**Background**

Our assembly machines for clean rooms push small parts along short guides. Each station needs a pneumatic cylinder with end-position sensors, adjustable speed and a pushing tip, ready to bolt in and connect. Wear dust and oil carried out by a moving rod spoil the product. We need 2,000 units a year, as a middle-priced product.

**Goals**

- Stroke 125 mm.
- Theoretical push 100 N at 0.5 MPa; pull at least 80 N.
- Speed adjustable from 50 to 500 mm/s, separately each way, and lockable.
- An electrical signal at each end of the stroke, adjustable along the body.
- The tip meets flat work 15 mm or more across, sometimes off centre. It must yield at least 3 mm with no more than 10 N before full thrust comes on.
- Dust and oil from the rod must not reach the room.

**Constraints**

- Air 0.1 to 0.7 MPa, through 6 x 4 mm tube. House vacuum is at hand, on 4 x 2.5 mm tube. 0 to 60 °C.
- The work runs on its own guide. The rod itself carries up to 0.15 kg across its axis.
- Bolts to a flat face with two M5 holes 29 mm apart; the stroke runs parallel to that face, 12 mm above it.
- Existing front mounts and tools must also fit: M10 x 1 at the front, M5 x 0.8 on the rod.
- Signals: 24 V DC inputs, two wires each, 5 to 20 mA, on two-pole plugs of 3.7 mm pitch.
- With the tip drawn in, at most 290 mm long, 50 mm wide and 45 mm high above the mounting face, loose hoses and leads aside.
- At most 350 g.

**Design reasoning**

**From the thrust to the rod**

A push of 100 N at 0.5 MPa needs 200 mm² of piston. A 16 mm bore gives 201 mm². At 0.7 MPa it pushes with 141 N and pulls with 127 N, and I size the line of force for these.

The rod must end in M5, so I start from a 5 mm rod, ground to 4.96 mm. It leaves 182 mm² on the pull side: 91 N at 0.5 MPa, or about 82 N if the seals take a tenth. An 8 mm rod would leave 151 mm² and 75 N, too little. Buckling is the other limit. Fully out, the pad's face is 183.5 mm from the bush. As a free-ended column of stainless 303, the rod buckles at π² × 193,000 × 29.7 / (4 × 183.5²) = 420 N, three times the thrust. The bush isn't a perfect clamp, but the work's guide steadies the far end. A 4 mm rod would come down to about 178 N.

Sideways the rod is weak. With 0.15 kg at the pad it bends about 0.6 mm outside the bush: 1.5 × 186.5³ / (3 × 193,000 × 29.7), counted from the bush's middle. Its bending inside the barrel and the play in bush and piston add about 0.5 mm. To limit that, the front cover reaches 15 mm into the barrel, so the piston's wear ring stays 47.5 mm from the bush at full stroke. Each millimetre of that reach costs a millimetre of length.

**A barrel light enough**

The barrel is drawn stainless 304 tube, 17.2 mm outside, with a 0.6 mm wall. Hoop stress is only 0.7 × 16 / 1.2 = 9 MPa. I could screw the covers in, but a wall of 2 mm for the threads would weigh 154 g against 43 g. On a unit that I estimate at 260 to 290 g, that breaks the 350 g limit. So the barrel's ends are rolled into grooves in the covers, outboard of an O-ring. The price is that the cylinder can't be opened for new seals.

The piston is aluminium. Two cups on its head face the two chambers. Behind them sit a ring magnet and an acetal wear ring, held by an M6 nut that seats on the hub and not on the magnet. The rod is bonded into a blind thread, so no air leaks through the middle. Piston and nut take 24 mm of the 149 mm between the urethane bumpers, which leaves the 125 mm stroke.

**Catching what the rod carries out**

A bellows over the rod is one answer. One that folds to a third of its open length needs 62 mm when shut, where I have 5 mm between nose and lock nut. Even without a suction chamber the unit would pass 290 mm. I use suction instead.

From the barrel outward, the rod passes its pressure seal, an oil-filled bronze bush, a chamber 6.5 mm across that the vacuum draws on, and a second lip seal at the nose's tip. The bush lies inboard of the chamber, so its oil and dust must pass the suction first. The rod's thread stops 1 mm short of the nose when drawn in, and so never cuts the outer seal.

The front is two pieces, because the pressure seal can then be laid into an open recess. The dust cover's 13 mm pilot is pressed into the rod cover with retaining compound, and a 2 mm spring pin locks it. The unit hangs from its nose, so this joint sees the full thrust. If the pin took all of it, 141 N / 2.0 mm² = 70 MPa.

The vacuum fitting turns on a hollow stud and is set 20° off the axis, where its cap nut clears the bracket by about 0.8 mm.

**Mounting**

The bracket is 2 mm steel, laser cut and bent once, so it needs no tooling of its own. The pull works 11 mm from the middle of its foot. At the holes, 127 × 11 / 19.3 mm³ = 72 MPa, about half of the 140 MPa that DC01 bears. A push at the pad's rim bends the foot's heel with 141 × 20.25 / 26.7 mm³ = 107 MPa. The nose nut gets 8 N m at most. That is about 4.7 kN on 37 mm² of brass, or 127 MPa.

**Speed**

Throttling the outflow keeps the piston between two bodies of compressed air. A throttle in the hose would leave a long, springy volume of air, so each air port carries its own controller. Eight turns of an M4 x 0.25 thread lift the needle 2 mm and open 1.1 mm². Choked air leaves at roughly 200 m/s, counted at chamber density; with a flow factor of 0.8 that is about 180,000 mm³/s, or nearly 900 mm/s of piston speed. Incoming air folds a rubber skirt aside and bypasses the needle. A nut locks the setting, and a collar keeps the needle from being screwed out.

The open needle's knob reaches 32.8 mm from the axis. Pointed sideways, it would make the unit 53 mm wide. Pointed straight up, it would stand 44.8 mm above the mounting face, with nothing to spare. Leaned at 51° between the two, it gives about 43 mm wide and 39 mm high.

**Signals**

A flag on the rod would need a rod that can't spin, and mine is round. The magnet works reed switches through the non-magnetic barrel instead. At the stops its middle lies 3.1 mm from the front reed and 3.9 mm from the rear one; a reed closes within 5 mm. Steel bands hold the switches and let them slide. Each switch is potted, with reed, LED and resistor in series on two wires.

The leads are tied to the barrel. The rear one turns back at 9 mm radius and so reaches 2 mm past the head cover.

**The tip**

The pad slides 4 mm on an acetal bush against a spring of 0.8 mm wire. At about 0.41 N/mm, with 4.5 mm of preload, it gives 1.8 N at first touch and 3.5 N at the end. Then the pad's sleeve meets its holder, metal to metal, and thrust goes straight to the rod. With friction of 0.2, an 8 mm bush locks only when work meets it more than 20 mm off centre; the rim is at 9.25 mm. The retaining screw's head stays 0.25 mm behind the face even then.

Work at the rim sets the wire's size. There the bush's friction raises the spring's 3.5 N to 3.5 / (1 - 2 × 0.2 × 9.25 / 8) = 6.5 N. A spring of 1 mm wire would give 8.1 N on centre, but about 15 N at the rim, where 10 N is allowed.

**Making and assembling it**

At 2,000 a year, covers, piston, rod and valve parts are turned from bar, so I keep them round, with two cross holes at most. The covers are free-cutting brass, nickel plated. Elbows, release rings, bumpers and switch cases run at 4,000 a year each, which carries small moulds. Seals, bushes, magnet, claw rings, hexagon nuts, plugs and hose are bought.

The front end is built first: bush, rod seal, dust cover, pin. The bush is sized to 5 H7 only then, since both presses close it. Rod and piston follow, then barrel and head cover, with the ports lined up in a jig for rolling. Switches, bracket, pad, fittings and hoses go on outside, and all of these can be replaced in service.

**Check**

- Stroke: met, 125 mm.
- Push and pull: met, 100 N and 91 N in theory. The 82 N of pull left after friction is an estimate, to be measured against the 80 N asked.
- Speed: 500 mm/s met by calculation at 0.5 MPa; smooth motion at 50 mm/s and starting at 0.1 MPa are to be tested.
- End signals: met at both ends, with 1.1 mm in hand at the rear; the resistor is still to be sized for 5 to 20 mA, and the current through it and the LED is to be tested at the host's inputs.
- Tip: yield met, 4 mm. Force met by calculation, 3.5 N on centre and 6.5 N at the rim, with friction of 0.2 in the bush. Full thrust off centre is to be tested: 141 N at the rim, 9.25 mm out, bends the rod's M5 thread with about 205 MPa. Annealed 303 yields at about 240 MPa, and the thread's notch raises the stress further, so repeated strokes could crack it. The rod needs a stronger steel, with its fatigue worked out before release. The face is a ring with a 10.8 mm mouth, so much smaller work would enter it.
- Dust and oil: to be tested with the vacuum on.
- Side load of 0.15 kg: met in strength, at 23 MPa at the bush, a tenth of the steel's yield, but with more than a millimetre of droop.
- Mounting holes 29 mm apart, axis height 12 mm, threads M10 x 1 and M5 x 0.8, hoses 6 x 4 and 4 x 2.5 mm, and plugs of 3.7 mm pitch: met.
- Size: met, about 260 x 43 x 39 mm of the 290 x 50 x 45 mm allowed.
- Mass: 260 to 290 g estimated, to be weighed.
- Temperature range: to be tested.
- Price: not costed.

There is no air cushion. Each kilogram of work brings 0.125 J at 500 mm/s, so heavy work needs stops on its own guide. They belong to the station, as the guide does, and the mounting instructions, still to be written, must call for them. The buyer has yet to be asked whether the stations have such stops, and the energy that the bumpers bear must be worked out.

design.py (build123d, millimetres) builds the pieces and their assembly, and ends with product, the parts list, where each made piece names the folder of its shop programs. Its other words: bodies: what moves as one, the first standing still; joins: how the copies of a body hold; joints: a tree, each at 0 in the pose drawn; flexible: thin and springy; stops: copies that meet at the end of a range; springs: their two ends; cables: drawn only; order: each copy with the way it comes from, and how far; show: about six seconds of the product at work; stands: false if it is held, hung or bolted down; mounted: what a wall, door or bench holds; along: threaded on before the wire is fixed; bends: pressed aside as the other moves; part_of: the larger machine; in_place: wound, tied or threaded where it sits; carries: the load of its use; yearly: how many are made in a year; spec: the ratings, loads, sizes and flows of such a product; drives: what moves each axis; tools: tool points with their payload; tolerances: datums, sizes and fits that matter, by piece. Part 1 of 2:

FILE: design.py
"""Double-acting clean-room pen cylinder, 16 x 125, with foot bracket, speed controllers, reed switches and a sprung pad."""
import math

from build123d import *


# Layout. The axis runs along x, from the bracket's face at x = 0; a lean is an angle about it, from upright toward -y.
BORE, STROKE, ROD_OUT = 16, 125, 118
AXIS_Z, BODY_D, EDGE, SMALL_EDGE, DRAFT = 20, 17.2, 0.3, 0.2, 0.6
DUST_COVER_L, ROD_COVER_L, BARREL_L, HEAD_COVER_L = 17, 16.5, 172, 10.5
BARREL_X = DUST_COVER_L + ROD_COVER_L
REAR_X = BARREL_X + BARREL_L + HEAD_COVER_L
PORT_LEAN = 51
DUST_LEAN = PORT_LEAN + 90
DUST_PORT_X, FRONT_PORT_X, REAR_PORT_X = 12.3, 28, REAR_X - 5
FRONT_SWIVEL, DUST_SWIVEL = 5, -20  # at this heading the dust elbow's cap nut turns clear of the bracket's edge
WORKING_MPA, HIGHEST_MPA = 0.5, 0.7

# Threads, as (diameter, pitch), to DIN 13; an outside thread ends in a relief
M4, M4_FINE, M5, M5_FINE, M6, NOSE_THREAD = (4, 0.7), (4, 0.25), (5, 0.8), (5, 0.5), (6, 1), (10, 1)
RELIEF_W = 1.5

# Ports: M5 x 0.8 to ISO 16030, on a spot face. The gasket's thin lip springs over the stud's thread, and centres and keeps it in the relief.
PORT_FACE_R, PORT_FACE_D = 7.5, 9
GASKET_D, GASKET_BORE, GASKET_T, GASKET_LIP_D, GASKET_LIP_T = 7.8, 5.1, 1, 4.1, 0.3
STUD_L, STUD_RELIEF_D, STUD_BORE = 4.8, 3.9, 2.2

# The barrel's ends are rolled into a groove of each cover's spigot, outboard of an O-ring
SPIGOT_D, ROD_SPIGOT_L, HEAD_SPIGOT_L, SPIGOT_LEAD = BORE - 0.05, 15, 6, 1
CRIMP_D, CRIMP_W, CRIMP_LAND = 15.3, 1.1, 0.3
COVER_RING, COVER_RING_AT, COVER_GROOVE_D, COVER_GROOVE_W = (14, 1), 2.5, 14.4, 1.5
GALLERY_D, HEAD_FLOOR = 6.5, 2

# Bumpers, each with its foot in a dovetail, and with slots that let the air reach the whole piston
BUMPER_D, BUMPER_BORE, BUMPER_T, BUMPER_SEAT_D, BUMPER_SUNK = 12.2, 7, 2, 12, 1
DOVETAIL, DOVETAIL_L = 0.6, 0.7
BUMPER_SLOT_W, BUMPER_SLOT_DEEP, BUMPER_SLOTS = 1.5, 0.6, 4

# Dust cover, from the room inward: dust seal, suction chamber, bush. The rod seal lies behind the bush, in the rod cover
NOSE_L, NOSE_PLAIN, NOSE_BORE, SHOULDER_EDGE = 8, 1.5, 5.5, 1
DUST_SEAL, ROD_SEAL = (5, 7, 2.2), (5, 9, 2.3)  # lip seals: rod or groove root, bore, length
SEAL_GROOVE_W, NOSE_LIP_D, NOSE_LIP_L, CHAMBER_Z = 2.5, 6, 0.8, 2
BUSH_D, BUSH_L, BUSH_TIGHT = 8, 6, 0.03  # the bush's bore is sized last, to H7, after both presses
# Its pilot is pressed into the rod cover with retaining compound; a cross pin in line with the dust port clocks and locks it
JOINT_D, JOINT_L, JOINT_DEEP, JOINT_TIGHT = 13, 5, 5.1, 0.01  # before plating: the nickel on both faces adds to the press
JOINT_PIN_D, JOINT_PIN_L, JOINT_PIN_Z = 2, 4, JOINT_L / 2
DUST_COVER_END = DUST_COVER_L + JOINT_L
BUSH_Z, DUST_SEAL_Z = DUST_COVER_END - BUSH_L, NOSE_LIP_L - NOSE_L

# Piston: two cups on its head; magnet and wear ring on its hub, behind a bonded nut that seats on the hub. The ring stands over 0.2 proud of the lands
PISTON_D, PISTON_L, PISTON_HEAD_L, PISTON_LAND = 15.4, 24, 10.5, 1.3
PISTON_SEAL, CUP_GROOVE_W = (11, BORE, 2.9), 3.15
WEAR_RING_D, WEAR_RING_BORE, WEAR_RING_L, WEAR_RING_PLAY = BORE - 0.1, 8, 3.1, 0.04
MAGNET_D, MAGNET_BORE, MAGNET_L = 15.2, 8.1, 5
PISTON_NUT_AF, PISTON_NUT_L, PISTON_STUD_L, PISTON_RELIEF_D = 10, 5.2, 5.1, 4.7
PISTON_PILOT_L, PISTON_TAPPED, PISTON_DRILLED = 2.5, 10.7, 12
HUB_D, HUB_END = WEAR_RING_BORE - WEAR_RING_PLAY, PISTON_L - PISTON_NUT_L
CUP_GROOVES = (PISTON_LAND, 2 * PISTON_LAND + CUP_GROOVE_W)

# Rod: ROD_SHOWS is its length before the bracket's face when it is drawn in
ROD_D, ROD_PLAY, ROD_SHOWS, ROD_THREAD_L = 5, 0.04, 24, 15
ROD_STUB_L, ROD_RELIEF_D, ROD_RELIEF_W = 7, 3.1, 1.1
KEY_AF, KEY_CHIP_ROOM, ROD_KEY_DEEP = 2.5, 0.4, 2.5  # a socket for a hexagon key to ISO 2936 in its tip
PISTON_IN_X = BARREL_X + BARREL_L - HEAD_SPIGOT_L - (BUMPER_T - BUMPER_SUNK) - PISTON_L
ROD_L = ROD_SHOWS + PISTON_IN_X + PISTON_PILOT_L
PISTON_X, ROD_TIP_X = PISTON_IN_X - ROD_OUT, -ROD_SHOWS - ROD_OUT

# Sprung pad; it slides on a plain bearing, so that work which meets its rim doesn't lock it
LOCK_NUT_AF, LOCK_NUT_T, ROD_ENGAGED = 8, 2.5, 8.5
HOLDER_D, HOLDER_BACK_D, HOLDER_CONE_L, HOLDER_RIM_L = 16.6, 8.5, 3, 3.5
SPRING_SEAT_D, SPRING_SEAT_L = 11.8, 1
PAD_D, PAD_T, PAD_EDGE, PAD_SLEEVE_D = 18.5, 3, 0.5, SPRING_SEAT_D
PAD_BUSH_D, PAD_BUSH_BORE, PAD_BUSH_L, PAD_BUSH_TIGHT, PAD_PLAY = 10, 8, 8, 0.06, 0.15  # the press takes up half of this play
PAD_LIP_D, PAD_LIP_L, PAD_POCKET_D, PAD_TRAVEL, PAD_SCREW_L = 8.4, 0.5, 10.2, 4, 8
SPRING_D, SPRING_WIRE, SPRING_COILS, SPRING_L = 13.8, 0.8, 4, 17.5  # soft enough that work at the pad's rim meets less than 10 N
SPRING_FREE_L = 22
HOLDER_FACE = HOLDER_CONE_L + HOLDER_RIM_L
HOLDER_L = HOLDER_FACE + SPRING_SEAT_L + PAD_TRAVEL + PAD_LIP_L + PAD_BUSH_L
PAD_L = SPRING_L + PAD_T - SPRING_SEAT_L - PAD_TRAVEL
PAD_BUSH_Z, PAD_SPIGOT_D = PAD_L - PAD_LIP_L - PAD_BUSH_L, PAD_BUSH_BORE - PAD_PLAY
HOLDER_X = ROD_TIP_X + ROD_ENGAGED
PAD_FACE_X = HOLDER_X - HOLDER_FACE - SPRING_L - PAD_T

# Foot bracket, with two holes for M5 screws
BRACKET_T, BRACKET_BEND_R, BRACKET_W, BRACKET_CORNER_R = 2, 1.2, 2 * AXIS_Z, 1.5
BRACKET_HEIGHT, BRACKET_TOP, FOOT_L = 12, 9.5, 16
FOOT_HOLE_D, FOOT_HOLE_AT, FOOT_HOLE_PITCH, NOSE_HOLE_D = 5.5, 10.5, 29, 10.2
NOSE_NUT_AF, NOSE_NUT_T = 14, 4  # tightened with 8 N m at most

# Speed controller; heights count from its gasket. The needle's eight turns open 1 mm2, enough for 500 mm/s.
# Knob and lock nut are knurled on the lathe and drawn plain
VALVE_AF, VALVE_HEX_Z, VALVE_TOP, INLET_Z = 8, 12.3, 16.5, 7.8
VALVE_D, VALVE_LAND_D, LOWER_RING, UPPER_RING = 7.3, 7.9, (6, 1), (6.5, 1)  # stepped, so that the lower ring clears the inlet on its way in
VALVE_GROOVES, VALVE_GROOVE_W = ((6, 3.6), (6.6, 10)), 1.5  # each as (root diameter, z)
VALVE_FACE_D, VALVE_RIDGE_L, BEAD_GROOVE_D = 6.8, 1, 6.65  # the elbow's bead snaps over this ridge
VALVE_WAIST_D, VALVE_WAIST_W, VALVE_HOLE_D = 6.6, 2.6, 1.8
# Its bore narrows in steps, each with a lead-in, so that no seal touches the cross holes
VALVE_BORE, CHECK_BORE, CHECK_BORE_TOP, SEAT_FOOT_TOP, VALVE_FLOOR, SEAL_LEAD, VALVE_TIGHT = 5, 4.5, 6.2, 3, 1, 0.5, 0.03
GUIDE_D, GUIDE_COLLAR_T, GUIDE_SEAT_D, GUIDE_SEAT_L, GUIDE_L = 7.6, 0.7, 6, 4, 3.9
# The seat is a tube that carries the check seal. Supply air folds the skirt toward its sleeve and passes through 3 mm2
SEAT_D, SEAT_Z, SEAT_TUBE_D, SEAT_LEAD, THROAT_D, THROAT_TOP, SEAT_HOLE_D, SEAT_HOLE_Z = 1.7, 7.5, 3.5, 0.6, 2, 4.6, 1.5, 3.7
CHECK_SEAL, CHECK_GROOVE_Z, CHECK_GROOVE_W = (2.8, CHECK_BORE, 1.9), 5, 2
CHECK_HEEL_L, CHECK_SLEEVE_D, CHECK_SKIRT_T, CHECK_GRIP = 0.9, 3.2, 0.2, 0.1  # the skirt's thick root keeps back pressure from turning it inside out
# The needle is screwed through its guide from below. Wide open, its collar meets the guide on 6 mm2; heights count from the seat
NEEDLE_LIFT, NEEDLE_TRAVEL, NEEDLE_TIP, NEEDLE_CONE = 1, 2, (1.1, -2.4), (1.9, 0.8)
NEEDLE_COLLAR_D, NEEDLE_COLLAR_TOP = VALVE_BORE - 0.08, VALVE_TOP - GUIDE_L - NEEDLE_TRAVEL - SEAT_Z
NEEDLE_RING, NEEDLE_GROOVE_D, NEEDLE_GROOVE_Z, NEEDLE_GROOVE_W = (3.6, 0.8), 3.7, 1.3, 1.1
NEEDLE_RELIEF_D, NEEDLE_RELIEF_W = 3.6, 0.9
KNOB_D, KNOB_Z, KNOB_L, KNOB_BORE, KNOB_TIGHT = 5.5, 12.1, 2.7, 2.5, 0.06  # pressed on the needle's knurled end
NEEDLE_NUT_D, NEEDLE_NUT_T = 8.8, 2
GUIDE_TOP = VALVE_TOP + GUIDE_COLLAR_T

ELBOW_D, ELBOW_FOOT, ELBOW_PLAY, NECK_BLEND = 10.2, 0.3, 0.15, 0.6
SWIVEL_PLAY, ELBOW_STEP, BEAD_D, BEAD_L, BEAD_LEAD = 0.2, (-2.4, -1.9), 6.95, 0.7, 0.6  # each swivel ring is squeezed 0.25, and the side play is 0.1
ELBOW_BORE, ELBOW_WIDE_BORE = VALVE_D + SWIVEL_PLAY, VALVE_LAND_D + SWIVEL_PLAY
SOCKET_D, SOCKET_FROM, SOCKET_TO, NECK_D, NECK_ROOT_D = 12.3, 9.3, 19.3, 11.3, 9
TUBE, TUBE_STOP, TUBE_SEAT_D, INLET_D = (6, 4), 5.8, 6.1, 3.6
TUBE_RING, TUBE_RING_AT, TUBE_RING_SEAT_D = (5.8, 1.5), 9.9, 8.4
BACK_RING_D, BACK_RING_BORE, BACK_RING_L, BACK_RING_LAND = 9.8, 6.2, 2.1, 0.6
CLAW_AT, CLAW_D, CLAW_RIM_D, CLAW_BITE_D, CLAW_T, CLAW_DISH, CLAW_TEETH = 14, 9.8, 8.2, 5.6, 0.12, 1, 8
COLLAR_D, COLLAR_T = 12, 1.7
COLLAR_SEAT_D, COLLAR_SEAT_L, COLLAR_PLAY, COLLAR_BORE, COLLAR_RECESS_D, COLLAR_RECESS_L = 10, 5, 0.04, 8, 8.8, 2.8
COLLAR_BARB_D, COLLAR_BARB_FROM, COLLAR_BARB_TO, COLLAR_BARB_LAND = 10.45, 0.8, 3, 0.4  # it snaps into a groove of the socket
RELEASE_D, RELEASE_T, RELEASE_TRAVEL, RELEASE_LEAD = 12, 1.8, 0.9, 0.7
RELEASE_AT, RELEASE_BORE, RELEASE_SLEEVE_D, RELEASE_NOSE_D, RELEASE_BEAD_D = 14.2, 6.2, 7.8, 7.1, 8.6
RELEASE_SLIT_W, RELEASE_SLIT_L = 1, 6
MOUTH = SOCKET_TO + COLLAR_T + RELEASE_TRAVEL + RELEASE_T

# Dust port elbow: a ball with five flats, a barb for 4 x 2.5 tube and a knurled sleeve, which is drawn plain
DUST_BALL_D, DUST_AF, DUST_BALL_Z, DUST_NECK_D = 11.2, 8, 7.4, 7.5
DUST_TUBE, SLEEVE_D, SLEEVE_L, BARB_COLLAR_D, BARB_COLLAR_T = (4, 2.5), 6, 8, 5.6, 0.6  # the sleeve is wide enough to be tapped
DUST_TOP = DUST_BALL_Z + DUST_AF / 2
# It turns on a hollow stud, whose sunk head clamps it at any heading
DUST_BORE, DUST_HEAD_D, DUST_HEAD_L, DUST_HEAD_PLAY, DUST_KEY_DEEP, DUST_DRILLED = 5.1, 6.6, 2, 0.1, 1.8, 8.3
DUST_RING, DUST_GROOVE_D, DUST_GROOVE_W, DUST_WAIST_D, DUST_WAIST_W = (5.3, 0.7), 5.5, 0.9, 4.2, 2.5
# The bare tube is pushed onto the barb; the sleeve is a cap nut, whose cone then squeezes the tube's wall by an eighth
BARB_SEAT_D, BARB_SEAT_L, BARB_PLAY, BARB_RELIEF_D, BARB_RELIEF_W, BARB_THREAD_TO = 2.7, 1.3, 0.06, 4.3, 0.9, 3.8
BARB_D, BARB_RIDGE_D, BARB_TIP_D, BARB_SHANK_L, BARB_RIDGE_L, BARB_L, BARB_BORE = 2.6, 2.9, 2.3, 2, 0.3, 8.3, 1.5
SLEEVE_BORE, SLEEVE_TAPPED, SLEEVE_CONE = 4.1, 3.4, (4.2, 4.9)

# Reed switches, each as (x, lean) on the barrel. A reed closes within 5 mm of the magnet's middle, which stops under 4 mm short of it.
FRONT_SWITCH, REAR_SWITCH = (62, 48), (194, 97)
REED_X, RESISTOR_X = -2.6, 3.8
SWITCH_L, SWITCH_W, SWITCH_H, LID_T, LEAD_D, LEAD_Z = 26.5, 5, 5.5, 0.8, 3, 3.1
LED_X, WINDOW_L, WINDOW_W = -10, 1.6, 1.2
SWITCH_WALL, LEDGE_H, LEDGE_W, LEDGE_XS, GLUE_LINE, LID_PLUG_H = 0.7, 0.95, 0.7, (-9, 3), 0.05, 0.3
BOARD_L, BOARD_W, BOARD_T, BOARD_X, WIRE_X, WIRE_HOLE_D = 18.2, 3.2, 0.8, -3.1, 5, 0.6
LEAD_FROM = 6.5  # the resin holds 6 mm of the lead's jacket
BOARD_PARTS = ((LED_X, 2.6, 1.1, 0.9), (RESISTOR_X, 0.8, 1.7, 0.6), (REED_X, 11.3, 3.6, 2.1))  # each as (x, length, width, height)
BAND_W, BAND_T, BAND_BEND_R, BAND_CORNER_R, BAND_HOLE_D, BAND_SCREW_Y, BAND_SCREW_L = 8.5, 0.5, 0.5, 1.5, 3.2, -5.5, 5
BAND_GAP, BAND_EAR_Y, BAND_NUT_AF, BAND_NUT_T = 1.2, -2.7, 5.5, 1.5
BAND_TOP = BODY_D / 2 + SWITCH_H + LID_T
BAND_EAR_Z = BAND_TOP - BAND_GAP - BAND_T
BAND_CREASE = (SWITCH_W / 2, BAND_TOP - BAND_BEND_R)
BAND_SLOPE = math.degrees(math.atan2(*BAND_CREASE) + math.acos((BODY_D / 2 - BAND_BEND_R) / math.hypot(*BAND_CREASE)))

# Plugs, each as (x, y, heading, roll) on the floor, and cable ties, each as (x, lean of its head, leans of its leads)
FRONT_PLUG, REAR_PLUG = (119, -97.5, -17, 208), (-3.5, -33, 202, 20)
PLUG_L, PLUG_W, PLUG_H, SHROUD_L, SHROUD_W, SHROUD_H, SHROUD_WALL, PLUG_KEY, PLUG_EDGE = 26, 8, 12, 11.5, 9.2, 13, 0.8, 1.4, 1.5
PLUG_SLOT_L, PLUG_SLOT_W, PIN_PITCH, PIN_D, PIN_TIP = 6, 0.7, 3.7, 1.6, 24
PIN_CRIMP_D, PIN_CRIMP_FROM, PIN_CRIMP_L = 2.4, 4, 5
MARKER_D, MARKER_L, CORE_D, CORES_BARE = 3.6, 15.5, 1.2, 3.5
FRONT_TIE, REAR_TIE = (85.5, 155, (-29, -8)), (165.5, 118, (-52,))
TIE_W, TIE_T, TIE_HEAD_W, TIE_HEAD_H = 2.5, 0.9, 4.6, 4.5

# The air lines end where they leave for the host machine's valves
FRONT_TUBE_WAY = [(-14.5, -19.5, 35), (-42, -19.5, 47), (-67, -11.5, 64.5), (-92, 5.5, 92.5)]
REAR_TUBE_WAY = [(165, -13.8, 29), (135, -14.3, 24.5), (100, -14.8, 19.5), (65.5, -17, 16), (19.5, -22.5, 13.5), (-37.5, -33, 5.5), (-107, -53.5, 3.4), (-153, -76, 3.2)]
DUST_TUBE_WAY = [(-17, -14.5, 10), (-38, -11, 6.5), (-68, -0.5, 3), (-97, 8.5, 2.2), (-120, 11.5, 2.2), (-150, -3, 2.2), (-188, -50, 2.2)]

UP = (Align.CENTER, Align.CENTER, Align.MIN)
ALONG_X = (0, 90, 0)


def radial(lean):
    return Vector(0, -math.sin(math.radians(lean)), math.cos(math.radians(lean)))


def round_axis(x, lean, r):
    return Vector(x, 0, AXIS_Z) + radial(lean) * r


def on_axis(x, way=1, lean=PORT_LEAN):
    """A place on the cylinder's axis: its z runs rearward (way 1) or forward (way -1), its x toward the lean."""
    return Plane(round_axis(x, 0, 0), radial(lean), (way, 0, 0)).location


def on_port(x, lean, swivel=0):
    """A place on a port's gasket: its z runs outward, its x toward the rod end."""
    return Plane(round_axis(x, lean, PORT_FACE_R + GASKET_T), (-1, 0, 0), radial(lean)).location * Rot(0, 0, swivel)


def on_barrel(x, lean):
    """A place on the axis under a switch: its z runs outward, its x rearward."""
    return Plane(round_axis(x, 0, 0), (1, 0, 0), radial(lean)).location


def on_floor(x, y, heading, roll):
    cos, sin = math.cos(math.radians(roll)), abs(math.sin(math.radians(roll)))
    on_key = SHROUD_H / 2 * cos + (SHROUD_W / 2 - PLUG_KEY) * sin
    on_round = (PLUG_EDGE - SHROUD_H / 2) * cos + (SHROUD_W / 2 - PLUG_EDGE) * sin + PLUG_EDGE
    z = max(on_key, on_round)
    return Pos(x, y, z) * Rot(0, 0, heading) * Rot(roll, 0, 0)


def point(place, x=0, y=0, z=0):
    return (place * Pos(x, y, z)).position


FRONT_VALVE, REAR_VALVE = on_port(FRONT_PORT_X, PORT_LEAN), on_port(REAR_PORT_X, PORT_LEAN)
VALVES = [FRONT_VALVE, REAR_VALVE]
ELBOWS = [FRONT_VALVE * Rot(0, 0, FRONT_SWIVEL) * Pos(0, 0, INLET_Z), REAR_VALVE * Pos(0, 0, INLET_Z)]
SOCKETS = [elbow * Rot(*ALONG_X) for elbow in ELBOWS]
DUST_PORT = on_port(DUST_PORT_X, DUST_LEAN, DUST_SWIVEL)
BARB = DUST_PORT * Pos(DUST_AF / 2, 0, DUST_BALL_Z) * Rot(*ALONG_X)
TUBE_ENDS = [SOCKETS[0] * Pos(0, 0, TUBE_STOP), SOCKETS[1] * Pos(0, 0, TUBE_STOP), BARB * Pos(0, 0, BARB_THREAD_TO)]
BANDS = [on_barrel(*FRONT_SWITCH), on_barrel(*REAR_SWITCH)]
SWITCHES = [band * Pos(0, 0, BODY_D / 2) for band in BANDS]
PLUGS = [on_floor(*FRONT_PLUG), on_floor(*REAR_PLUG)]
POLES = [plug * Pos(0, 0, side * PIN_PITCH / 2) * Rot(*ALONG_X) for plug in PLUGS for side in (1, -1)]


def half_section(corners):
    """The half section of a round piece, from its corners as (diameter, z)."""
    with BuildSketch(Plane.XZ) as section:
        with BuildLine():
            Polyline([(d / 2, z) for d, z in corners], close=True)
        make_face()
    return section.sketch


def solid_section(outline):
    return half_section([(0, outline[0][1]), *outline, (0, outline[-1][1])])


def broken(d, z0, z1, edge=EDGE):
    """The outline of a cylinder with both edges chamfered."""
    return [(d - 2 * edge, z0), (d, z0 + edge), (d, z1 - edge), (d - 2 * edge, z1)]


def core_d(thread):
    return thread[0] - thread[1]


def bore(d, z0, z1):
    with Locations((0, 0, z0)):
        Cylinder(d / 2, z1 - z0, align=UP, mode=Mode.SUBTRACT)


def lead_in(d, z, way, size=EDGE):
    """A chamfer at the mouth z of a bore that runs on along way."""
    revolve(solid_section([(d + 2 * size, z), (d, z + way * size)]), Axis.Z, mode=Mode.SUBTRACT)


def drill_point(d, z, way):
    revolve(half_section([(0, z), (d, z), (0, z + way * 0.3 * d)]), Axis.Z, mode=Mode.SUBTRACT)


def groove(root_d, z0, width):
    revolve(half_section([(root_d, z0), (2 * BODY_D, z0), (2 * BODY_D, z0 + width), (root_d, z0 + width)]), Axis.Z, mode=Mode.SUBTRACT)


def cross_hole(d, z, x0, x1):
    with Locations((x0, 0, z)):
        Cylinder(d / 2, x1 - x0, rotation=ALONG_X, align=UP, mode=Mode.SUBTRACT)


def key_socket(z, way, deep):
    """A socket for the hexagon key, broached from z along way, with room for the chips."""
    with BuildPart(mode=Mode.PRIVATE) as socket:
        with BuildSketch(Plane.XY.offset(z)):
            RegularPolygon(KEY_AF / 2, 6, major_radius=False)
        extrude(amount=way * deep)
        revolve(solid_section([(KEY_AF, z + way * deep), (KEY_AF, z + way * (deep + KEY_CHIP_ROOM))]), Axis.Z)
    return socket.part


def port(z):
    cross_hole(PORT_FACE_D, z, PORT_FACE_R, BODY_D)
    cross_hole(M5[0], z, 0, BODY_D)


def plain_ring(outside, inside, length):
    with BuildPart() as ring:
        with BuildSketch():
            Circle(outside / 2)
            Circle(inside / 2, mode=Mode.SUBTRACT)
        extrude(amount=length)
    return ring.part


# The cylinder

def cover_outline(length, spigot):
    end = length + spigot
    return [*broken(BODY_D, 0, length), (SPIGOT_D, length), (SPIGOT_D, end - SPIGOT_LEAD), (SPIGOT_D - SPIGOT_LEAD, end)]


def dovetail(d, z0, z1):
    return [(d + DOVETAIL, z0), (d, z0 + DOVETAIL_L), (d, z1)]


def cover_body(length, spigot):
    """What both covers share: body, spigot, rolling groove, O-ring groove and the bumper's seat."""
    revolve(solid_section(cover_outline(length, spigot)), Axis.Z)
    groove(CRIMP_D, length, CRIMP_W)
    groove(COVER_GROOVE_D, length + COVER_RING_AT, COVER_GROOVE_W)
    revolve(solid_section(dovetail(BUMPER_SEAT_D, length + spigot - BUMPER_SUNK, length + spigot)), Axis.Z, mode=Mode.SUBTRACT)
    lead_in(BUMPER_SEAT_D, length + spigot, -1, SMALL_EDGE)


def make_barrel():
    rolled_d = BODY_D - (BORE - CRIMP_D)
    end = [(BORE, CRIMP_W), (CRIMP_D, CRIMP_LAND), (CRIMP_D, 0), (rolled_d, 0), (BODY_D, CRIMP_W)]
    with BuildPart() as barrel:
        revolve(half_section([*end, *[(d, BARREL_L - z) for d, z in reversed(end)]]), Axis.Z)
    return barrel.part


def make_head_cover():
    with BuildPart() as cover:
        cover_body(HEAD_COVER_L, HEAD_SPIGOT_L)
        bore(GALLERY_D, HEAD_FLOOR, HEAD_COVER_L + HEAD_SPIGOT_L)
        port(REAR_X - REAR_PORT_X)
    return cover.part


JOINT_PIN_FLOOR = BODY_D / 2 - JOINT_PIN_L


def make_rod_cover():
    with BuildPart() as cover:
        cover_body(ROD_COVER_L, ROD_SPIGOT_L)
        bore(GALLERY_D, 0, ROD_COVER_L + ROD_SPIGOT_L)
        bore(JOINT_D, 0, JOINT_DEEP)
        lead_in(JOINT_D, 0, 1)
        bore(ROD_SEAL[1], 0, JOINT_L + SEAL_GROOVE_W)
        lead_in(ROD_SEAL[1], JOINT_DEEP, 1)
        port(FRONT_PORT_X - DUST_COVER_L)
        with Locations(Rot(0, 0, DUST_LEAN - PORT_LEAN)):
            cross_hole(JOINT_PIN_D, JOINT_PIN_Z, JOINT_PIN_FLOOR, BODY_D)
    return cover.part


NOSE_OUTLINE = [(NOSE_THREAD[0] - 1.4, -NOSE_L), (NOSE_THREAD[0], 0.7 - NOSE_L), (NOSE_THREAD[0], 0), (BODY_D - 2 * SHOULDER_EDGE, 0), (BODY_D, SHOULDER_EDGE)]
JOINT_OUTLINE = [(BODY_D, DUST_COVER_L - EDGE), (BODY_D - 2 * EDGE, DUST_COVER_L), (JOINT_D + JOINT_TIGHT, DUST_COVER_L),
                 (JOINT_D + JOINT_TIGHT, DUST_COVER_END - 2 * SMALL_EDGE), (JOINT_D - 2 * SMALL_EDGE, DUST_COVER_END)]


def make_dust_cover():
    with BuildPart() as cover:
        revolve(solid_section(NOSE_OUTLINE + JOINT_OUTLINE), Axis.Z)
        bore(NOSE_BORE, -NOSE_L, DUST_COVER_END)
        bore(NOSE_LIP_D, -NOSE_L, DUST_SEAL_Z)
        lead_in(NOSE_LIP_D, -NOSE_L, 1)
        bore(DUST_SEAL[1], DUST_SEAL_Z, DUST_SEAL_Z + SEAL_GROOVE_W)
        bore(GALLERY_D, CHAMBER_Z, DUST_COVER_END)
        bore(BUSH_D, BUSH_Z, DUST_COVER_END)
        lead_in(BUSH_D, DUST_COVER_END, -1)
        port(DUST_PORT_X)
        with Locations((PORT_FACE_R + BODY_D / 2, 0, DUST_PORT_X)):  # the spot face runs out over the shoulder
            Box(BODY_D, PORT_FACE_D, DUST_COVER_L - DUST_PORT_X, align=UP, mode=Mode.SUBTRACT)
        cross_hole(JOINT_PIN_D, DUST_COVER_L + JOINT_PIN_Z, JOINT_PIN_FLOOR, BODY_D)
    return cover.part


def make_joint_pin():
    with BuildPart() as pin:  # ISO 8752, with its slit closed
        revolve(solid_section(broken(JOINT_PIN_D, 0, JOINT_PIN_L, SMALL_EDGE)), Axis.Z)
        bore(0.6 * JOINT_PIN_D, 0, JOINT_PIN_L)
    return pin.part


def make_bumper():
    with BuildPart() as bumper:
        revolve(half_section([(BUMPER_BORE, 0), *dovetail(BUMPER_D, 0, BUMPER_T), (BUMPER_BORE, BUMPER_T)]), Axis.Z)
        with Locations((0, 0, BUMPER_T - BUMPER_SLOT_DEEP)), PolarLocations(BUMPER_D / 2, BUMPER_SLOTS):
            Box(BUMPER_D - BUMPER_SLOT_W * 2, BUMPER_SLOT_W, BUMPER_SLOT_DEEP, align=UP, mode=Mode.SUBTRACT)
    return bumper.part


def make_bush(outside, inside, length):
    with BuildPart() as bush:
        revolve(solid_section(broken(outside, 0, length)), Axis.Z)
        bore(inside, 0, length)
        lead_in(inside, 0, 1, SMALL_EDGE)
        lead_in(inside, length, -1, SMALL_EDGE)
    return bush.part


def make_lip_seal(inside, outside, length):
    """A U-cup as moulded: its heel on z = 0, its lips spread a tenth of its section beyond each face that it seals."""
    section, middle = outside - inside, (outside + inside) / 2
    with BuildPart() as seal:
        revolve(half_section([(inside, 0), (outside - 0.05 * section, 0), (outside + 0.1 * section, 0.85 * length), (outside - 0.15 * section, length),
                              (middle + 0.08 * section, 0.5 * length), (middle - 0.08 * section, 0.5 * length),
                              (inside + 0.15 * section, length), (inside - 0.1 * section, 0.85 * length)]), Axis.Z)
    return seal.part


def make_o_ring(inside, cord):
    with BuildPart() as ring:
        Torus((inside + cord) / 2, cord / 2)
    return ring.part


PISTON_OUTLINE = [*broken(PISTON_D, 0, PISTON_HEAD_L), (HUB_D, PISTON_HEAD_L), (HUB_D, HUB_END - SMALL_EDGE), (HUB_D - 2 * SMALL_EDGE, HUB_END), (M6[0], HUB_END),
                  (M6[0], HUB_END + PISTON_STUD_L - 0.6), (M6[0] - 1.2, HUB_END + PISTON_STUD_L)]


def make_piston():
    with BuildPart() as piston:
        revolve(solid_section(PISTON_OUTLINE), Axis.Z)
        for z in CUP_GROOVES:
            groove(PISTON_SEAL[0], z, CUP_GROOVE_W)
        groove(PISTON_RELIEF_D, HUB_END, RELIEF_W)
        bore(ROD_D, 0, PISTON_PILOT_L)
        lead_in(ROD_D, 0, 1)
        bore(M4[0], 0, PISTON_TAPPED)
        bore(core_d(M4), 0, PISTON_DRILLED)
        drill_point(core_d(M4), PISTON_DRILLED, 1)
    return piston.part


def make_wear_ring():
    with BuildPart() as ring:
        revolve(solid_section(broken(WEAR_RING_D, 0, WEAR_RING_L)), Axis.Z)
        bore(WEAR_RING_BORE, 0, WEAR_RING_L)
    return ring.part


ROD_END_OUTLINE = [(M5[0] - 1.2, 0), (M5[0], 0.6), (M5[0], ROD_THREAD_L)]
ROD_STUB_OUTLINE = [(M4[0], ROD_L), (M4[0], ROD_L + ROD_STUB_L - 0.5), (M4[0] - 1, ROD_L + ROD_STUB_L)]


def make_piston_rod():
    with BuildPart() as rod:
        revolve(solid_section([*ROD_END_OUTLINE, (ROD_D - ROD_PLAY, ROD_THREAD_L), (ROD_D - ROD_PLAY, ROD_L), *ROD_STUB_OUTLINE]), Axis.Z)
        groove(ROD_RELIEF_D, ROD_L, ROD_RELIEF_W)
        add(key_socket(0, 1, ROD_KEY_DEEP), mode=Mode.SUBTRACT)
    return rod.part


# The sprung pad and the bracket

HOLDER_OUTLINE = [(HOLDER_BACK_D, 0), (HOLDER_D, HOLDER_CONE_L), (HOLDER_D, HOLDER_FACE - EDGE), (HOLDER_D - 2 * EDGE, HOLDER_FACE),
                  (SPRING_SEAT_D, HOLDER_FACE), (SPRING_SEAT_D, HOLDER_FACE + SPRING_SEAT_L), (PAD_SPIGOT_D, HOLDER_FACE + SPRING_SEAT_L),
                  (PAD_SPIGOT_D, HOLDER_L - EDGE), (PAD_SPIGOT_D - 2 * EDGE, HOLDER_L)]
PAD_OUTLINE = [*broken(PAD_D, 0, PAD_T, PAD_EDGE), (PAD_SLEEVE_D, PAD_T), (PAD_SLEEVE_D, PAD_L - EDGE), (PAD_SLEEVE_D - 2 * EDGE, PAD_L)]
PAD_POCKET = [(PAD_POCKET_D, 0), (PAD_POCKET_D, PAD_BUSH_Z - EDGE), (PAD_BUSH_D, PAD_BUSH_Z)]


def make_pad_holder():
    with BuildPart() as holder:
        revolve(solid_section(HOLDER_OUTLINE), Axis.Z)
        bore(M5[0], 0, HOLDER_L)
    return holder.part


def make_pad():
    with BuildPart() as pad:
        revolve(solid_section(PAD_OUTLINE), Axis.Z)
        bore(PAD_LIP_D, 0, PAD_L)
        bore(PAD_BUSH_D, 0, PAD_L - PAD_LIP_L)
        revolve(solid_section(PAD_POCKET), Axis.Z, mode=Mode.SUBTRACT)
        lead_in(PAD_POCKET_D, 0, 1)
    return pad.part


def make_pad_spring():
    """The room that the coils take, as fitted."""
    return plain_ring(SPRING_D, SPRING_D - 2 * SPRING_WIRE, SPRING_L)


def make_foot_bracket():
    with BuildPart() as bracket:
        with BuildSketch(Plane.XY.offset(-BRACKET_W / 2)) as side:
            with BuildLine():
                Polyline((0, -BRACKET_TOP), (0, BRACKET_HEIGHT), (-FOOT_L, BRACKET_HEIGHT), (-FOOT_L, BRACKET_HEIGHT - BRACKET_T),
                         (-BRACKET_T, BRACKET_HEIGHT - BRACKET_T), (-BRACKET_T, -BRACKET_TOP), close=True)
            make_face()
            fillet(side.vertices().sort_by_distance((0, BRACKET_HEIGHT))[0], BRACKET_BEND_R + BRACKET_T)
            fillet(side.vertices().sort_by_distance((-BRACKET_T, BRACKET_HEIGHT - BRACKET_T))[0], BRACKET_BEND_R)
        extrude(amount=BRACKET_W)
        fillet(bracket.edges().filter_by(Axis.X).group_by(Axis.Y)[0] + bracket.edges().filter_by(Axis.Y).group_by(Axis.X)[0], BRACKET_CORNER_R)
        cross_hole(NOSE_HOLE_D, 0, -BRACKET_T, 0)
        with Locations([(-FOOT_HOLE_AT, BRACKET_HEIGHT, side * FOOT_HOLE_PITCH / 2) for side in (1, -1)]):
            Cylinder(FOOT_HOLE_D / 2, BRACKET_T, rotation=(90, 0, 0), align=UP, mode=Mode.SUBTRACT)
    return bracket.part


def hexagon(across_flats, z0, z1):
    """A hexagon with its corners turned off at 30 degrees."""
    with BuildPart(mode=Mode.PRIVATE) as prism:
        with BuildSketch(Plane.XY.offset(z0)):
            RegularPolygon(across_flats / 2, 6, major_radius=False)
        extrude(amount=z1 - z0)
        revolve(solid_section(hexagon_outline(across_flats, z0, z1)), Axis.Z, mode=Mode.INTERSECT)
    return prism.part


def hexagon_outline(across_flats, z0, z1):
    face_d, corner_d = across_flats - 0.1, 1.2 * across_flats
    rise = (corner_d - face_d) / 2 * math.tan(math.radians(30))
    return [(face_d, z0), (corner_d, z0 + rise), (corner_d, z1 - rise), (face_d, z1)]


def make_nut(thread_d, across_flats, height):
    with BuildPart() as nut:
        add(hexagon(across_flats, 0, height))
        bore(thread_d, 0, height)
    return nut.part


def screw_body(d, length, head_d, rim, crown_d, height):
    with BuildSketch(Plane.XZ) as section:
        with BuildLine():
            Polyline((crown_d / 2, height), (0, height), (0, -length), (0.38 * d, -length), (d / 2, 0.12 * d - length), (d / 2, 0), (head_d / 2, 0), (head_d / 2, rim))
            RadiusArc((head_d / 2, rim), (crown_d / 2, height), -0.45 * head_d)
        make_face()
    return section.sketch


def make_pad_screw():
    with BuildPart() as screw:  # ISO 7380 M5
        revolve(screw_body(5, PAD_SCREW_L, 9.5, 0.4, 3.8, 2.75), Axis.Z)
        with BuildSketch(Plane.XY.offset(2.75)):
            RegularPolygon(1.5, 6, major_radius=False)
        extrude(amount=-2, mode=Mode.SUBTRACT)
    return screw.part


def make_band_screw():
    with BuildPart() as screw:  # ISO 7045 M3
        revolve(screw_body(3, BAND_SCREW_L, 5.6, 1.1, 3.2, 2.4), Axis.Z)
        with BuildSketch(Plane.XY.offset(2.4)):
            Rectangle(3, 0.7)
            Rectangle(0.7, 3)
        extrude(amount=-1.5, mode=Mode.SUBTRACT)
    return screw.part


# The speed controllers

GUIDE_SEAT_Z, GUIDE_Z = VALVE_TOP - GUIDE_SEAT_L, VALVE_TOP - GUIDE_L
STUD_OUTLINE = [(M5[0] - 1.1, -STUD_L), (M5[0], 0.55 - STUD_L), (M5[0], 0)]
VALVE_OUTLINE = [*STUD_OUTLINE, (VALVE_FACE_D, 0), (VALVE_D, 2 * EDGE), (VALVE_D, INLET_Z), (VALVE_LAND_D, INLET_Z + EDGE), (VALVE_LAND_D, VALVE_HEX_Z)]
VALVE_CHAMBER = [(GUIDE_SEAT_D, VALVE_TOP - EDGE), (GUIDE_SEAT_D, GUIDE_SEAT_Z), (VALVE_BORE + SEAL_LEAD, GUIDE_SEAT_Z), (VALVE_BORE, GUIDE_SEAT_Z - SEAL_LEAD),
                 (VALVE_BORE, CHECK_BORE_TOP + SEAL_LEAD), (CHECK_BORE, CHECK_BORE_TOP), (CHECK_BORE, SEAT_FOOT_TOP),
                 (SEAT_TUBE_D + 2 * SMALL_EDGE, SEAT_FOOT_TOP), (SEAT_TUBE_D, SEAT_FOOT_TOP - SMALL_EDGE)]
GUIDE_OUTLINE = [(GUIDE_SEAT_D - EDGE, GUIDE_Z), (GUIDE_SEAT_D + VALVE_TIGHT, GUIDE_Z + 2 * SMALL_EDGE), (GUIDE_SEAT_D + VALVE_TIGHT, VALVE_TOP),
                 (GUIDE_D, VALVE_TOP), (GUIDE_D, GUIDE_TOP - EDGE), (GUIDE_D - 2 * EDGE, GUIDE_TOP)]
SEAT_OUTLINE = [(SEAT_TUBE_D - 2 * SMALL_EDGE, VALVE_FLOOR), (SEAT_TUBE_D + VALVE_TIGHT, VALVE_FLOOR + SEAT_LEAD), (SEAT_TUBE_D + VALVE_TIGHT, SEAT_Z - SMALL_EDGE),
                (SEAT_TUBE_D + VALVE_TIGHT - 2 * SMALL_EDGE, SEAT_Z)]
NEEDLE_POINT = [NEEDLE_TIP, NEEDLE_CONE, (NEEDLE_COLLAR_D - 2 * SMALL_EDGE, NEEDLE_CONE[1]), (NEEDLE_COLLAR_D, NEEDLE_CONE[1] + SMALL_EDGE)]
NEEDLE_SHANK = [(NEEDLE_COLLAR_D, NEEDLE_COLLAR_TOP), (M4_FINE[0], NEEDLE_COLLAR_TOP), (M4_FINE[0], KNOB_Z - SMALL_EDGE), (M4_FINE[0] - 2 * SMALL_EDGE, KNOB_Z),
                (KNOB_BORE + KNOB_TIGHT, KNOB_Z), (KNOB_BORE + KNOB_TIGHT, KNOB_Z + KNOB_L - EDGE), (KNOB_BORE - 2 * SMALL_EDGE, KNOB_Z + KNOB_L)]
COLLAR_SHANK_D = COLLAR_SEAT_D - COLLAR_PLAY
COLLAR_OUTLINE = [(COLLAR_SEAT_D - EDGE, 0), (COLLAR_SHANK_D, COLLAR_BARB_FROM), (COLLAR_BARB_D, COLLAR_BARB_TO - COLLAR_BARB_LAND), (COLLAR_BARB_D, COLLAR_SEAT_L),
                  (COLLAR_D, COLLAR_SEAT_L), (COLLAR_D, COLLAR_SEAT_L + COLLAR_T - EDGE), (COLLAR_D - 2 * EDGE, COLLAR_SEAT_L + COLLAR_T)]
BACK_RING_AT, COLLAR_AT = CLAW_AT - BACK_RING_L, SOCKET_TO - COLLAR_SEAT_L
RELEASE_L = MOUTH - RELEASE_AT
ELBOW_BOTTOM, ELBOW_TOP, BEAD_Z = ELBOW_FOOT - INLET_Z, VALVE_HEX_Z - ELBOW_PLAY - INLET_Z, VALVE_RIDGE_L + SWIVEL_PLAY / 2 - INLET_Z


def make_gasket():
    lip = (GASKET_T - GASKET_LIP_T) / 2
    with BuildPart() as gasket:
        with BuildSketch():
            Circle(GASKET_D / 2)
        extrude(amount=GASKET_T)
        bore(GASKET_LIP_D, 0, GASKET_T)
        bore(GASKET_BORE, 0, lip)
        bore(GASKET_BORE, GASKET_T - lip, GASKET_T)
    return gasket.part


def make_valve_body():
    with BuildPart() as body:
        revolve(solid_section(VALVE_OUTLINE), Axis.Z)
        add(hexagon(VALVE_AF, VALVE_HEX_Z, VALVE_TOP))
        groove(STUD_RELIEF_D, -RELIEF_W, RELIEF_W)
        groove(BEAD_GROOVE_D, VALVE_RIDGE_L, VALVE_GROOVE_W)
        for root_d, z in VALVE_GROOVES:
            groove(root_d, z, VALVE_GROOVE_W)
        groove(VALVE_WAIST_D, INLET_Z - VALVE_WAIST_W / 2, VALVE_WAIST_W)
        bore(STUD_BORE, -STUD_L, VALVE_TOP)
        bore(SEAT_TUBE_D, VALVE_FLOOR, VALVE_TOP)
        revolve(solid_section(VALVE_CHAMBER), Axis.Z, mode=Mode.SUBTRACT)
        lead_in(GUIDE_SEAT_D, VALVE_TOP, -1)
        cross_hole(VALVE_HOLE_D, INLET_Z, -VALVE_D, VALVE_D)
    return body.part


def make_needle_seat():
    with BuildPart() as seat:
        revolve(solid_section(SEAT_OUTLINE), Axis.Z)
        groove(CHECK_SEAL[0], CHECK_GROOVE_Z, CHECK_GROOVE_W)
        bore(SEAT_D, VALVE_FLOOR, SEAT_Z)
        bore(THROAT_D, VALVE_FLOOR, THROAT_TOP)
        cross_hole(SEAT_HOLE_D, SEAT_HOLE_Z, -SEAT_TUBE_D, SEAT_TUBE_D)
    return seat.part


def make_check_seal():
    """A sleeve with a thin skirt, as moulded: its heel on z = 0."""
    root, outside, length = CHECK_SEAL
    inside, lip = root - CHECK_GRIP, outside + 2 * CHECK_GRIP
    with BuildPart() as seal:
        revolve(half_section([(inside, 0), (SEAT_TUBE_D, 0), (SEAT_TUBE_D, CHECK_HEEL_L / 2), (lip, length - CHECK_SKIRT_T), (lip - 2 * CHECK_SKIRT_T, length - CHECK_SKIRT_T / 2),
                              (CHECK_SLEEVE_D, CHECK_HEEL_L), (CHECK_SLEEVE_D, length), (inside, length)]), Axis.Z)
    return seal.part


def make_needle_guide():
    with BuildPart() as guide:
        revolve(solid_section(GUIDE_OUTLINE), Axis.Z)
        bore(M4_FINE[0], GUIDE_Z, GUIDE_TOP)
    return guide.part


def make_needle():
    with BuildPart() as needle:
        revolve(solid_section(NEEDLE_POINT + NEEDLE_SHANK), Axis.Z)
        groove(NEEDLE_GROOVE_D, NEEDLE_GROOVE_Z, NEEDLE_GROOVE_W)
        groove(NEEDLE_RELIEF_D, NEEDLE_COLLAR_TOP, NEEDLE_RELIEF_W)
    return needle.part


def make_needle_knob():
    with BuildPart() as knob:
        revolve(solid_section(broken(KNOB_D, 0, KNOB_L)), Axis.Z)
        bore(KNOB_BORE, 0, KNOB_L)
    return knob.part


def make_needle_nut():
    with BuildPart() as nut:
        revolve(solid_section(broken(NEEDLE_NUT_D, 0, NEEDLE_NUT_T)), Axis.Z)
        bore(M4_FINE[0], 0, NEEDLE_NUT_T)
    return nut.part


def drafted(d, z0, z1):
    """The outline of a moulded step that is d across at z0 and opens toward z1."""
    return [(d, z0), (d + 2 * math.tan(math.radians(DRAFT)) * abs(z1 - z0), z1)]


def swivel_room():
    """The stepped bore by which the elbow swivels on the valve body, from the bead upward."""
    with BuildPart(mode=Mode.PRIVATE) as room:
        revolve(solid_section([(BEAD_D, BEAD_Z), (BEAD_D, BEAD_Z + BEAD_L), (ELBOW_BORE, BEAD_Z + BEAD_L + BEAD_LEAD), (ELBOW_BORE, ELBOW_STEP[0]),
                               (ELBOW_WIDE_BORE, ELBOW_STEP[1]), (ELBOW_WIDE_BORE, ELBOW_TOP)]), Axis.Z)
    return room.part


def socket_room():
    """The stepped room in the elbow's socket, along z from the needle's axis. The barb's groove has a ramp, by which it strips off the core."""
    groove_d, back = COLLAR_BARB_D + COLLAR_PLAY, COLLAR_AT + COLLAR_BARB_TO
    with BuildPart(mode=Mode.PRIVATE) as room:
        revolve(solid_section([*drafted(INLET_D, 0, TUBE_STOP), *drafted(TUBE_SEAT_D, TUBE_STOP, TUBE_RING_AT), *drafted(TUBE_RING_SEAT_D, TUBE_RING_AT, BACK_RING_AT),
                               *drafted(COLLAR_SEAT_D, BACK_RING_AT, COLLAR_AT + COLLAR_BARB_FROM), (groove_d, back - COLLAR_BARB_LAND), (groove_d, back),
                               *drafted(COLLAR_SEAT_D, back + (groove_d - COLLAR_SEAT_D) / 2, SOCKET_TO)]), Axis.Z)
    return room.part


def make_elbow():
    taper = 2 * math.tan(math.radians(DRAFT))
    with BuildPart() as elbow:
        with BuildSketch():
            with BuildLine():
                Polyline((0, 0), (0, NECK_ROOT_D / 2), (SOCKET_FROM, NECK_D / 2), (SOCKET_FROM + 0.5, SOCKET_D / 2), (SOCKET_TO, SOCKET_D / 2), (SOCKET_TO, 0), close=True)
            make_face()
        revolve(axis=Axis.X)
        revolve(solid_section([(ELBOW_D + taper * ELBOW_BOTTOM, ELBOW_BOTTOM), (ELBOW_D, 0), (ELBOW_D - taper * ELBOW_TOP, ELBOW_TOP)]), Axis.Z)
        fillet(elbow.edges().filter_by(GeomType.BSPLINE), NECK_BLEND)
        bore(ELBOW_D - 0.4, ELBOW_TOP, SOCKET_D)  # room for the hexagon
        add(swivel_room(), mode=Mode.SUBTRACT)
        bore(ELBOW_BORE, ELBOW_BOTTOM, BEAD_Z)
        lead_in(ELBOW_WIDE_BORE, ELBOW_TOP, -1)
        add(socket_room(), rotation=ALONG_X, mode=Mode.SUBTRACT)
    return elbow.part


def make_back_ring():
    with BuildPart() as ring:
        revolve(solid_section(broken(BACK_RING_D, 0, BACK_RING_L, SMALL_EDGE)), Axis.Z)
        bore(BACK_RING_BORE, 0, BACK_RING_L)
        bore(CLAW_RIM_D, BACK_RING_LAND, BACK_RING_L)  # room for the claw's teeth to open
    return ring.part


def make_claw_ring():
    with BuildPart() as claw:
        revolve(half_section([(CLAW_D, 0), (CLAW_D, CLAW_T), (CLAW_RIM_D - CLAW_T, CLAW_T), (CLAW_BITE_D, CLAW_T - CLAW_DISH),
                              (CLAW_BITE_D + CLAW_T, -CLAW_DISH), (CLAW_RIM_D, 0)]), Axis.Z)
        with PolarLocations(CLAW_RIM_D / 4, CLAW_TEETH):
            Box(CLAW_RIM_D / 2 + CLAW_T, 2 * CLAW_T, 3 * CLAW_DISH, mode=Mode.SUBTRACT)
    return claw.part

def make_socket_collar():
    with BuildPart() as collar:
        revolve(solid_section(COLLAR_OUTLINE), Axis.Z)
        groove(COLLAR_SHANK_D, COLLAR_BARB_TO, COLLAR_SEAT_L - COLLAR_BARB_TO)
        bore(COLLAR_BORE, 0, COLLAR_SEAT_L + COLLAR_T)
        bore(COLLAR_RECESS_D, 0, COLLAR_RECESS_L)
        lead_in(COLLAR_BORE, COLLAR_SEAT_L + COLLAR_T, -1)
    return collar.part


def make_release_ring():
    catch = COLLAR_AT + COLLAR_RECESS_L - RELEASE_AT
    with BuildPart() as ring:
        revolve(solid_section([(RELEASE_NOSE_D, 0), (RELEASE_BEAD_D, catch - 1), (RELEASE_BEAD_D, catch), (RELEASE_SLEEVE_D, catch),
                               (RELEASE_SLEEVE_D, RELEASE_L - RELEASE_T), *broken(RELEASE_D, RELEASE_L - RELEASE_T, RELEASE_L)]), Axis.Z)
        fillet(ring.edges().filter_by(GeomType.CIRCLE).filter_by(lambda edge: abs(edge.radius - RELEASE_SLEEVE_D / 2) < 1e-4).sort_by(Axis.Z)[-1], SMALL_EDGE)
        bore(RELEASE_BORE, 0, RELEASE_L)
        lead_in(RELEASE_BORE, RELEASE_L, -1, RELEASE_LEAD)
        for turn in (0, 90):
            Box(RELEASE_D, RELEASE_SLIT_W, RELEASE_SLIT_L, rotation=(0, 0, turn), align=UP, mode=Mode.SUBTRACT)
    return ring.part


# The dust port's elbow and the air lines

DUST_NECK_L = DUST_BALL_Z - math.sqrt(DUST_BALL_D ** 2 - DUST_NECK_D ** 2) / 2
DUST_HEAD_Z = DUST_TOP - DUST_HEAD_L
DUST_GROOVE_Z = DUST_HEAD_Z + (DUST_HEAD_L - DUST_GROOVE_W) / 2
DUST_STUD_OUTLINE = [*STUD_OUTLINE[:-1], (M5[0], DUST_HEAD_Z), *broken(DUST_HEAD_D - DUST_HEAD_PLAY, DUST_HEAD_Z, DUST_TOP, SMALL_EDGE)]
BARB_OUTLINE = [(BARB_SEAT_D - BARB_PLAY - 2 * SMALL_EDGE, -BARB_SEAT_L), (BARB_SEAT_D - BARB_PLAY, SMALL_EDGE - BARB_SEAT_L), (BARB_SEAT_D - BARB_PLAY, 0),
                (BARB_COLLAR_D, 0), (BARB_COLLAR_D, BARB_COLLAR_T), (M5_FINE[0], BARB_COLLAR_T), (M5_FINE[0], BARB_THREAD_TO - EDGE), (M5_FINE[0] - 2 * EDGE, BARB_THREAD_TO),
                (BARB_RIDGE_D, BARB_THREAD_TO), (BARB_RIDGE_D, BARB_THREAD_TO + BARB_SHANK_L + BARB_RIDGE_L), (BARB_TIP_D, BARB_L)]
UNDER_TUBE = [(BARB_D, 0), (BARB_D, BARB_SHANK_L / 2), (BARB_RIDGE_D, BARB_SHANK_L), (BARB_RIDGE_D, BARB_SHANK_L + BARB_RIDGE_L), (BARB_TIP_D, BARB_L - BARB_THREAD_TO)]
SLEEVE_ROOM = [(core_d(M5_FINE), 0), (core_d(M5_FINE), SLEEVE_CONE[0]), (SLEEVE_BORE, SLEEVE_CONE[1]), (SLEEVE_BORE, SLEEVE_L)]


def make_dust_elbow():
    with BuildPart() as elbow:
        with Locations((0, 0, DUST_BALL_Z)):
            Sphere(DUST_BALL_D / 2, rotation=(0, 0, 45))
        Box(DUST_AF, DUST_AF, DUST_TOP, align=UP, mode=Mode.INTERSECT)
        Cylinder(DUST_NECK_D / 2, DUST_BALL_Z, align=UP)
        bore(DUST_BORE, 0, DUST_TOP)
        bore(DUST_HEAD_D, DUST_HEAD_Z, DUST_TOP)
        lead_in(DUST_HEAD_D, DUST_TOP, -1)
        cross_hole(BARB_SEAT_D, DUST_BALL_Z, 0, DUST_AF)
    return elbow.part


def make_dust_stud():
    with BuildPart() as stud:
        revolve(solid_section(DUST_STUD_OUTLINE), Axis.Z)
        groove(STUD_RELIEF_D, -RELIEF_W, RELIEF_W)
        groove(DUST_WAIST_D, DUST_BALL_Z - DUST_WAIST_W / 2, DUST_WAIST_W)
        groove(DUST_GROOVE_D, DUST_GROOVE_Z, DUST_GROOVE_W)
        bore(STUD_BORE, -STUD_L, DUST_DRILLED)
        cross_hole(BARB_BORE, DUST_BALL_Z, -DUST_AF, DUST_AF)
        add(key_socket(DUST_TOP, -1, DUST_KEY_DEEP), mode=Mode.SUBTRACT)
    return stud.part


def make_barb():
    with BuildPart() as barb:
        revolve(solid_section(BARB_OUTLINE), Axis.Z)
        groove(BARB_RELIEF_D, BARB_COLLAR_T, BARB_RELIEF_W)
        groove(BARB_D, BARB_THREAD_TO, BARB_SHANK_L)
        bore(BARB_BORE, -BARB_SEAT_L, BARB_L)
    return barb.part


def make_hose_sleeve():
    with BuildPart() as sleeve:
        revolve(solid_section(broken(SLEEVE_D, 0, SLEEVE_L, SMALL_EDGE)), Axis.Z)
        revolve(solid_section(SLEEVE_ROOM), Axis.Z, mode=Mode.SUBTRACT)
        bore(M5_FINE[0], 0, SLEEVE_TAPPED)
        lead_in(SLEEVE_BORE, SLEEVE_L, -1)
    return sleeve.part


def make_tube(end, size, straight, way, over=()):
    """A hose from its end in the fitting: straight through the fitting, then along its way. It swells over a barb's corners, as (diameter, z)."""
    spots = [Vector(0, 0, straight), *[point(end.inverse(), *spot) for spot in way]]
    with BuildPart() as tube:
        with BuildLine() as path:
            Line((0, 0, 0), spots[0])
            Spline(spots, tangents=[(0, 0, 1), spots[-1] - spots[-2]])
        with BuildSketch():
            Circle(size[0] / 2)
            Circle(size[1] / 2, mode=Mode.SUBTRACT)
        sweep(path=path.wire())
        if over:
            swollen = [(math.sqrt(size[0] ** 2 - size[1] ** 2 + d ** 2), z) for d, z in over]
            middle = sum(size) / 2
            revolve(half_section([(middle, 0), *swollen, (middle, straight)]), Axis.Z)
    return tube.part


# The switches

SWITCH_ROOM_L, SWITCH_ROOM_W = SWITCH_L - 2 * SWITCH_WALL, SWITCH_W - 2 * SWITCH_WALL
BOARD_Z, WIRE_YS = SWITCH_WALL + LEDGE_H + GLUE_LINE, (CORE_D / 2, -CORE_D / 2)


def lead_hole():
    """The lead's way out of the case, along z from the case's middle, with a bell mouth."""
    with BuildPart(mode=Mode.PRIVATE) as hole:
        revolve(solid_section([(LEAD_D, SWITCH_ROOM_L / 2 - 1), (LEAD_D, SWITCH_L / 2 - EDGE), (LEAD_D + 2 * EDGE, SWITCH_L / 2), (LEAD_D + 2 * EDGE, SWITCH_L + 10)]), Axis.Z)
    return hole.part


def make_switch_case():
    saddle = BODY_D / 2 - math.sqrt(BODY_D ** 2 - SWITCH_ROOM_W ** 2) / 2
    with BuildPart() as case:
        with BuildSketch(Plane.XY.offset(SWITCH_H)):
            RectangleRounded(SWITCH_L, SWITCH_W, SWITCH_WALL)
        extrude(amount=-SWITCH_H - saddle, taper=DRAFT)
        with Locations((0, 0, -BODY_D / 2)):
            Cylinder(BODY_D / 2, SWITCH_L, rotation=ALONG_X, mode=Mode.SUBTRACT)
        with BuildSketch(Plane.XY.offset(SWITCH_H)):
            RectangleRounded(SWITCH_ROOM_L, SWITCH_ROOM_W, 2 * SMALL_EDGE)
        extrude(amount=SWITCH_WALL - SWITCH_H, taper=DRAFT, mode=Mode.SUBTRACT)
        fillet(case.faces().filter_by(Plane.XY).sort_by(Axis.Z)[0].edges(), SMALL_EDGE)
        with Locations([(x, side * (SWITCH_ROOM_W - LEDGE_W) / 2, SWITCH_WALL) for x in LEDGE_XS for side in (1, -1)]):
            Box(LEDGE_W, LEDGE_W, LEDGE_H, align=UP)  # the resin runs between these ledges, under the board
        with Locations((0, 0, LEAD_Z)):
            add(lead_hole(), rotation=ALONG_X, mode=Mode.SUBTRACT)
    return case.part


def make_switch_lid():
    with BuildPart() as lid:
        with BuildSketch():
            RectangleRounded(SWITCH_L, SWITCH_W, SWITCH_WALL)
        extrude(amount=LID_T)
        with BuildSketch():
            RectangleRounded(SWITCH_ROOM_L - 4 * GLUE_LINE, SWITCH_ROOM_W - 4 * GLUE_LINE, 2 * SMALL_EDGE)
        extrude(amount=-LID_PLUG_H, taper=5)
        with Locations((LED_X, 0, 0)):
            Box(WINDOW_L, WINDOW_W, 4 * LID_T, mode=Mode.SUBTRACT)
    return lid.part


def make_switch_board():
    with BuildPart() as board:
        with BuildSketch():
            with Locations((BOARD_X, 0)):
                Rectangle(BOARD_L, BOARD_W)
            with Locations([(WIRE_X, y) for y in WIRE_YS]):
                Circle(WIRE_HOLE_D / 2, mode=Mode.SUBTRACT)
        extrude(amount=BOARD_T)
    return board.part
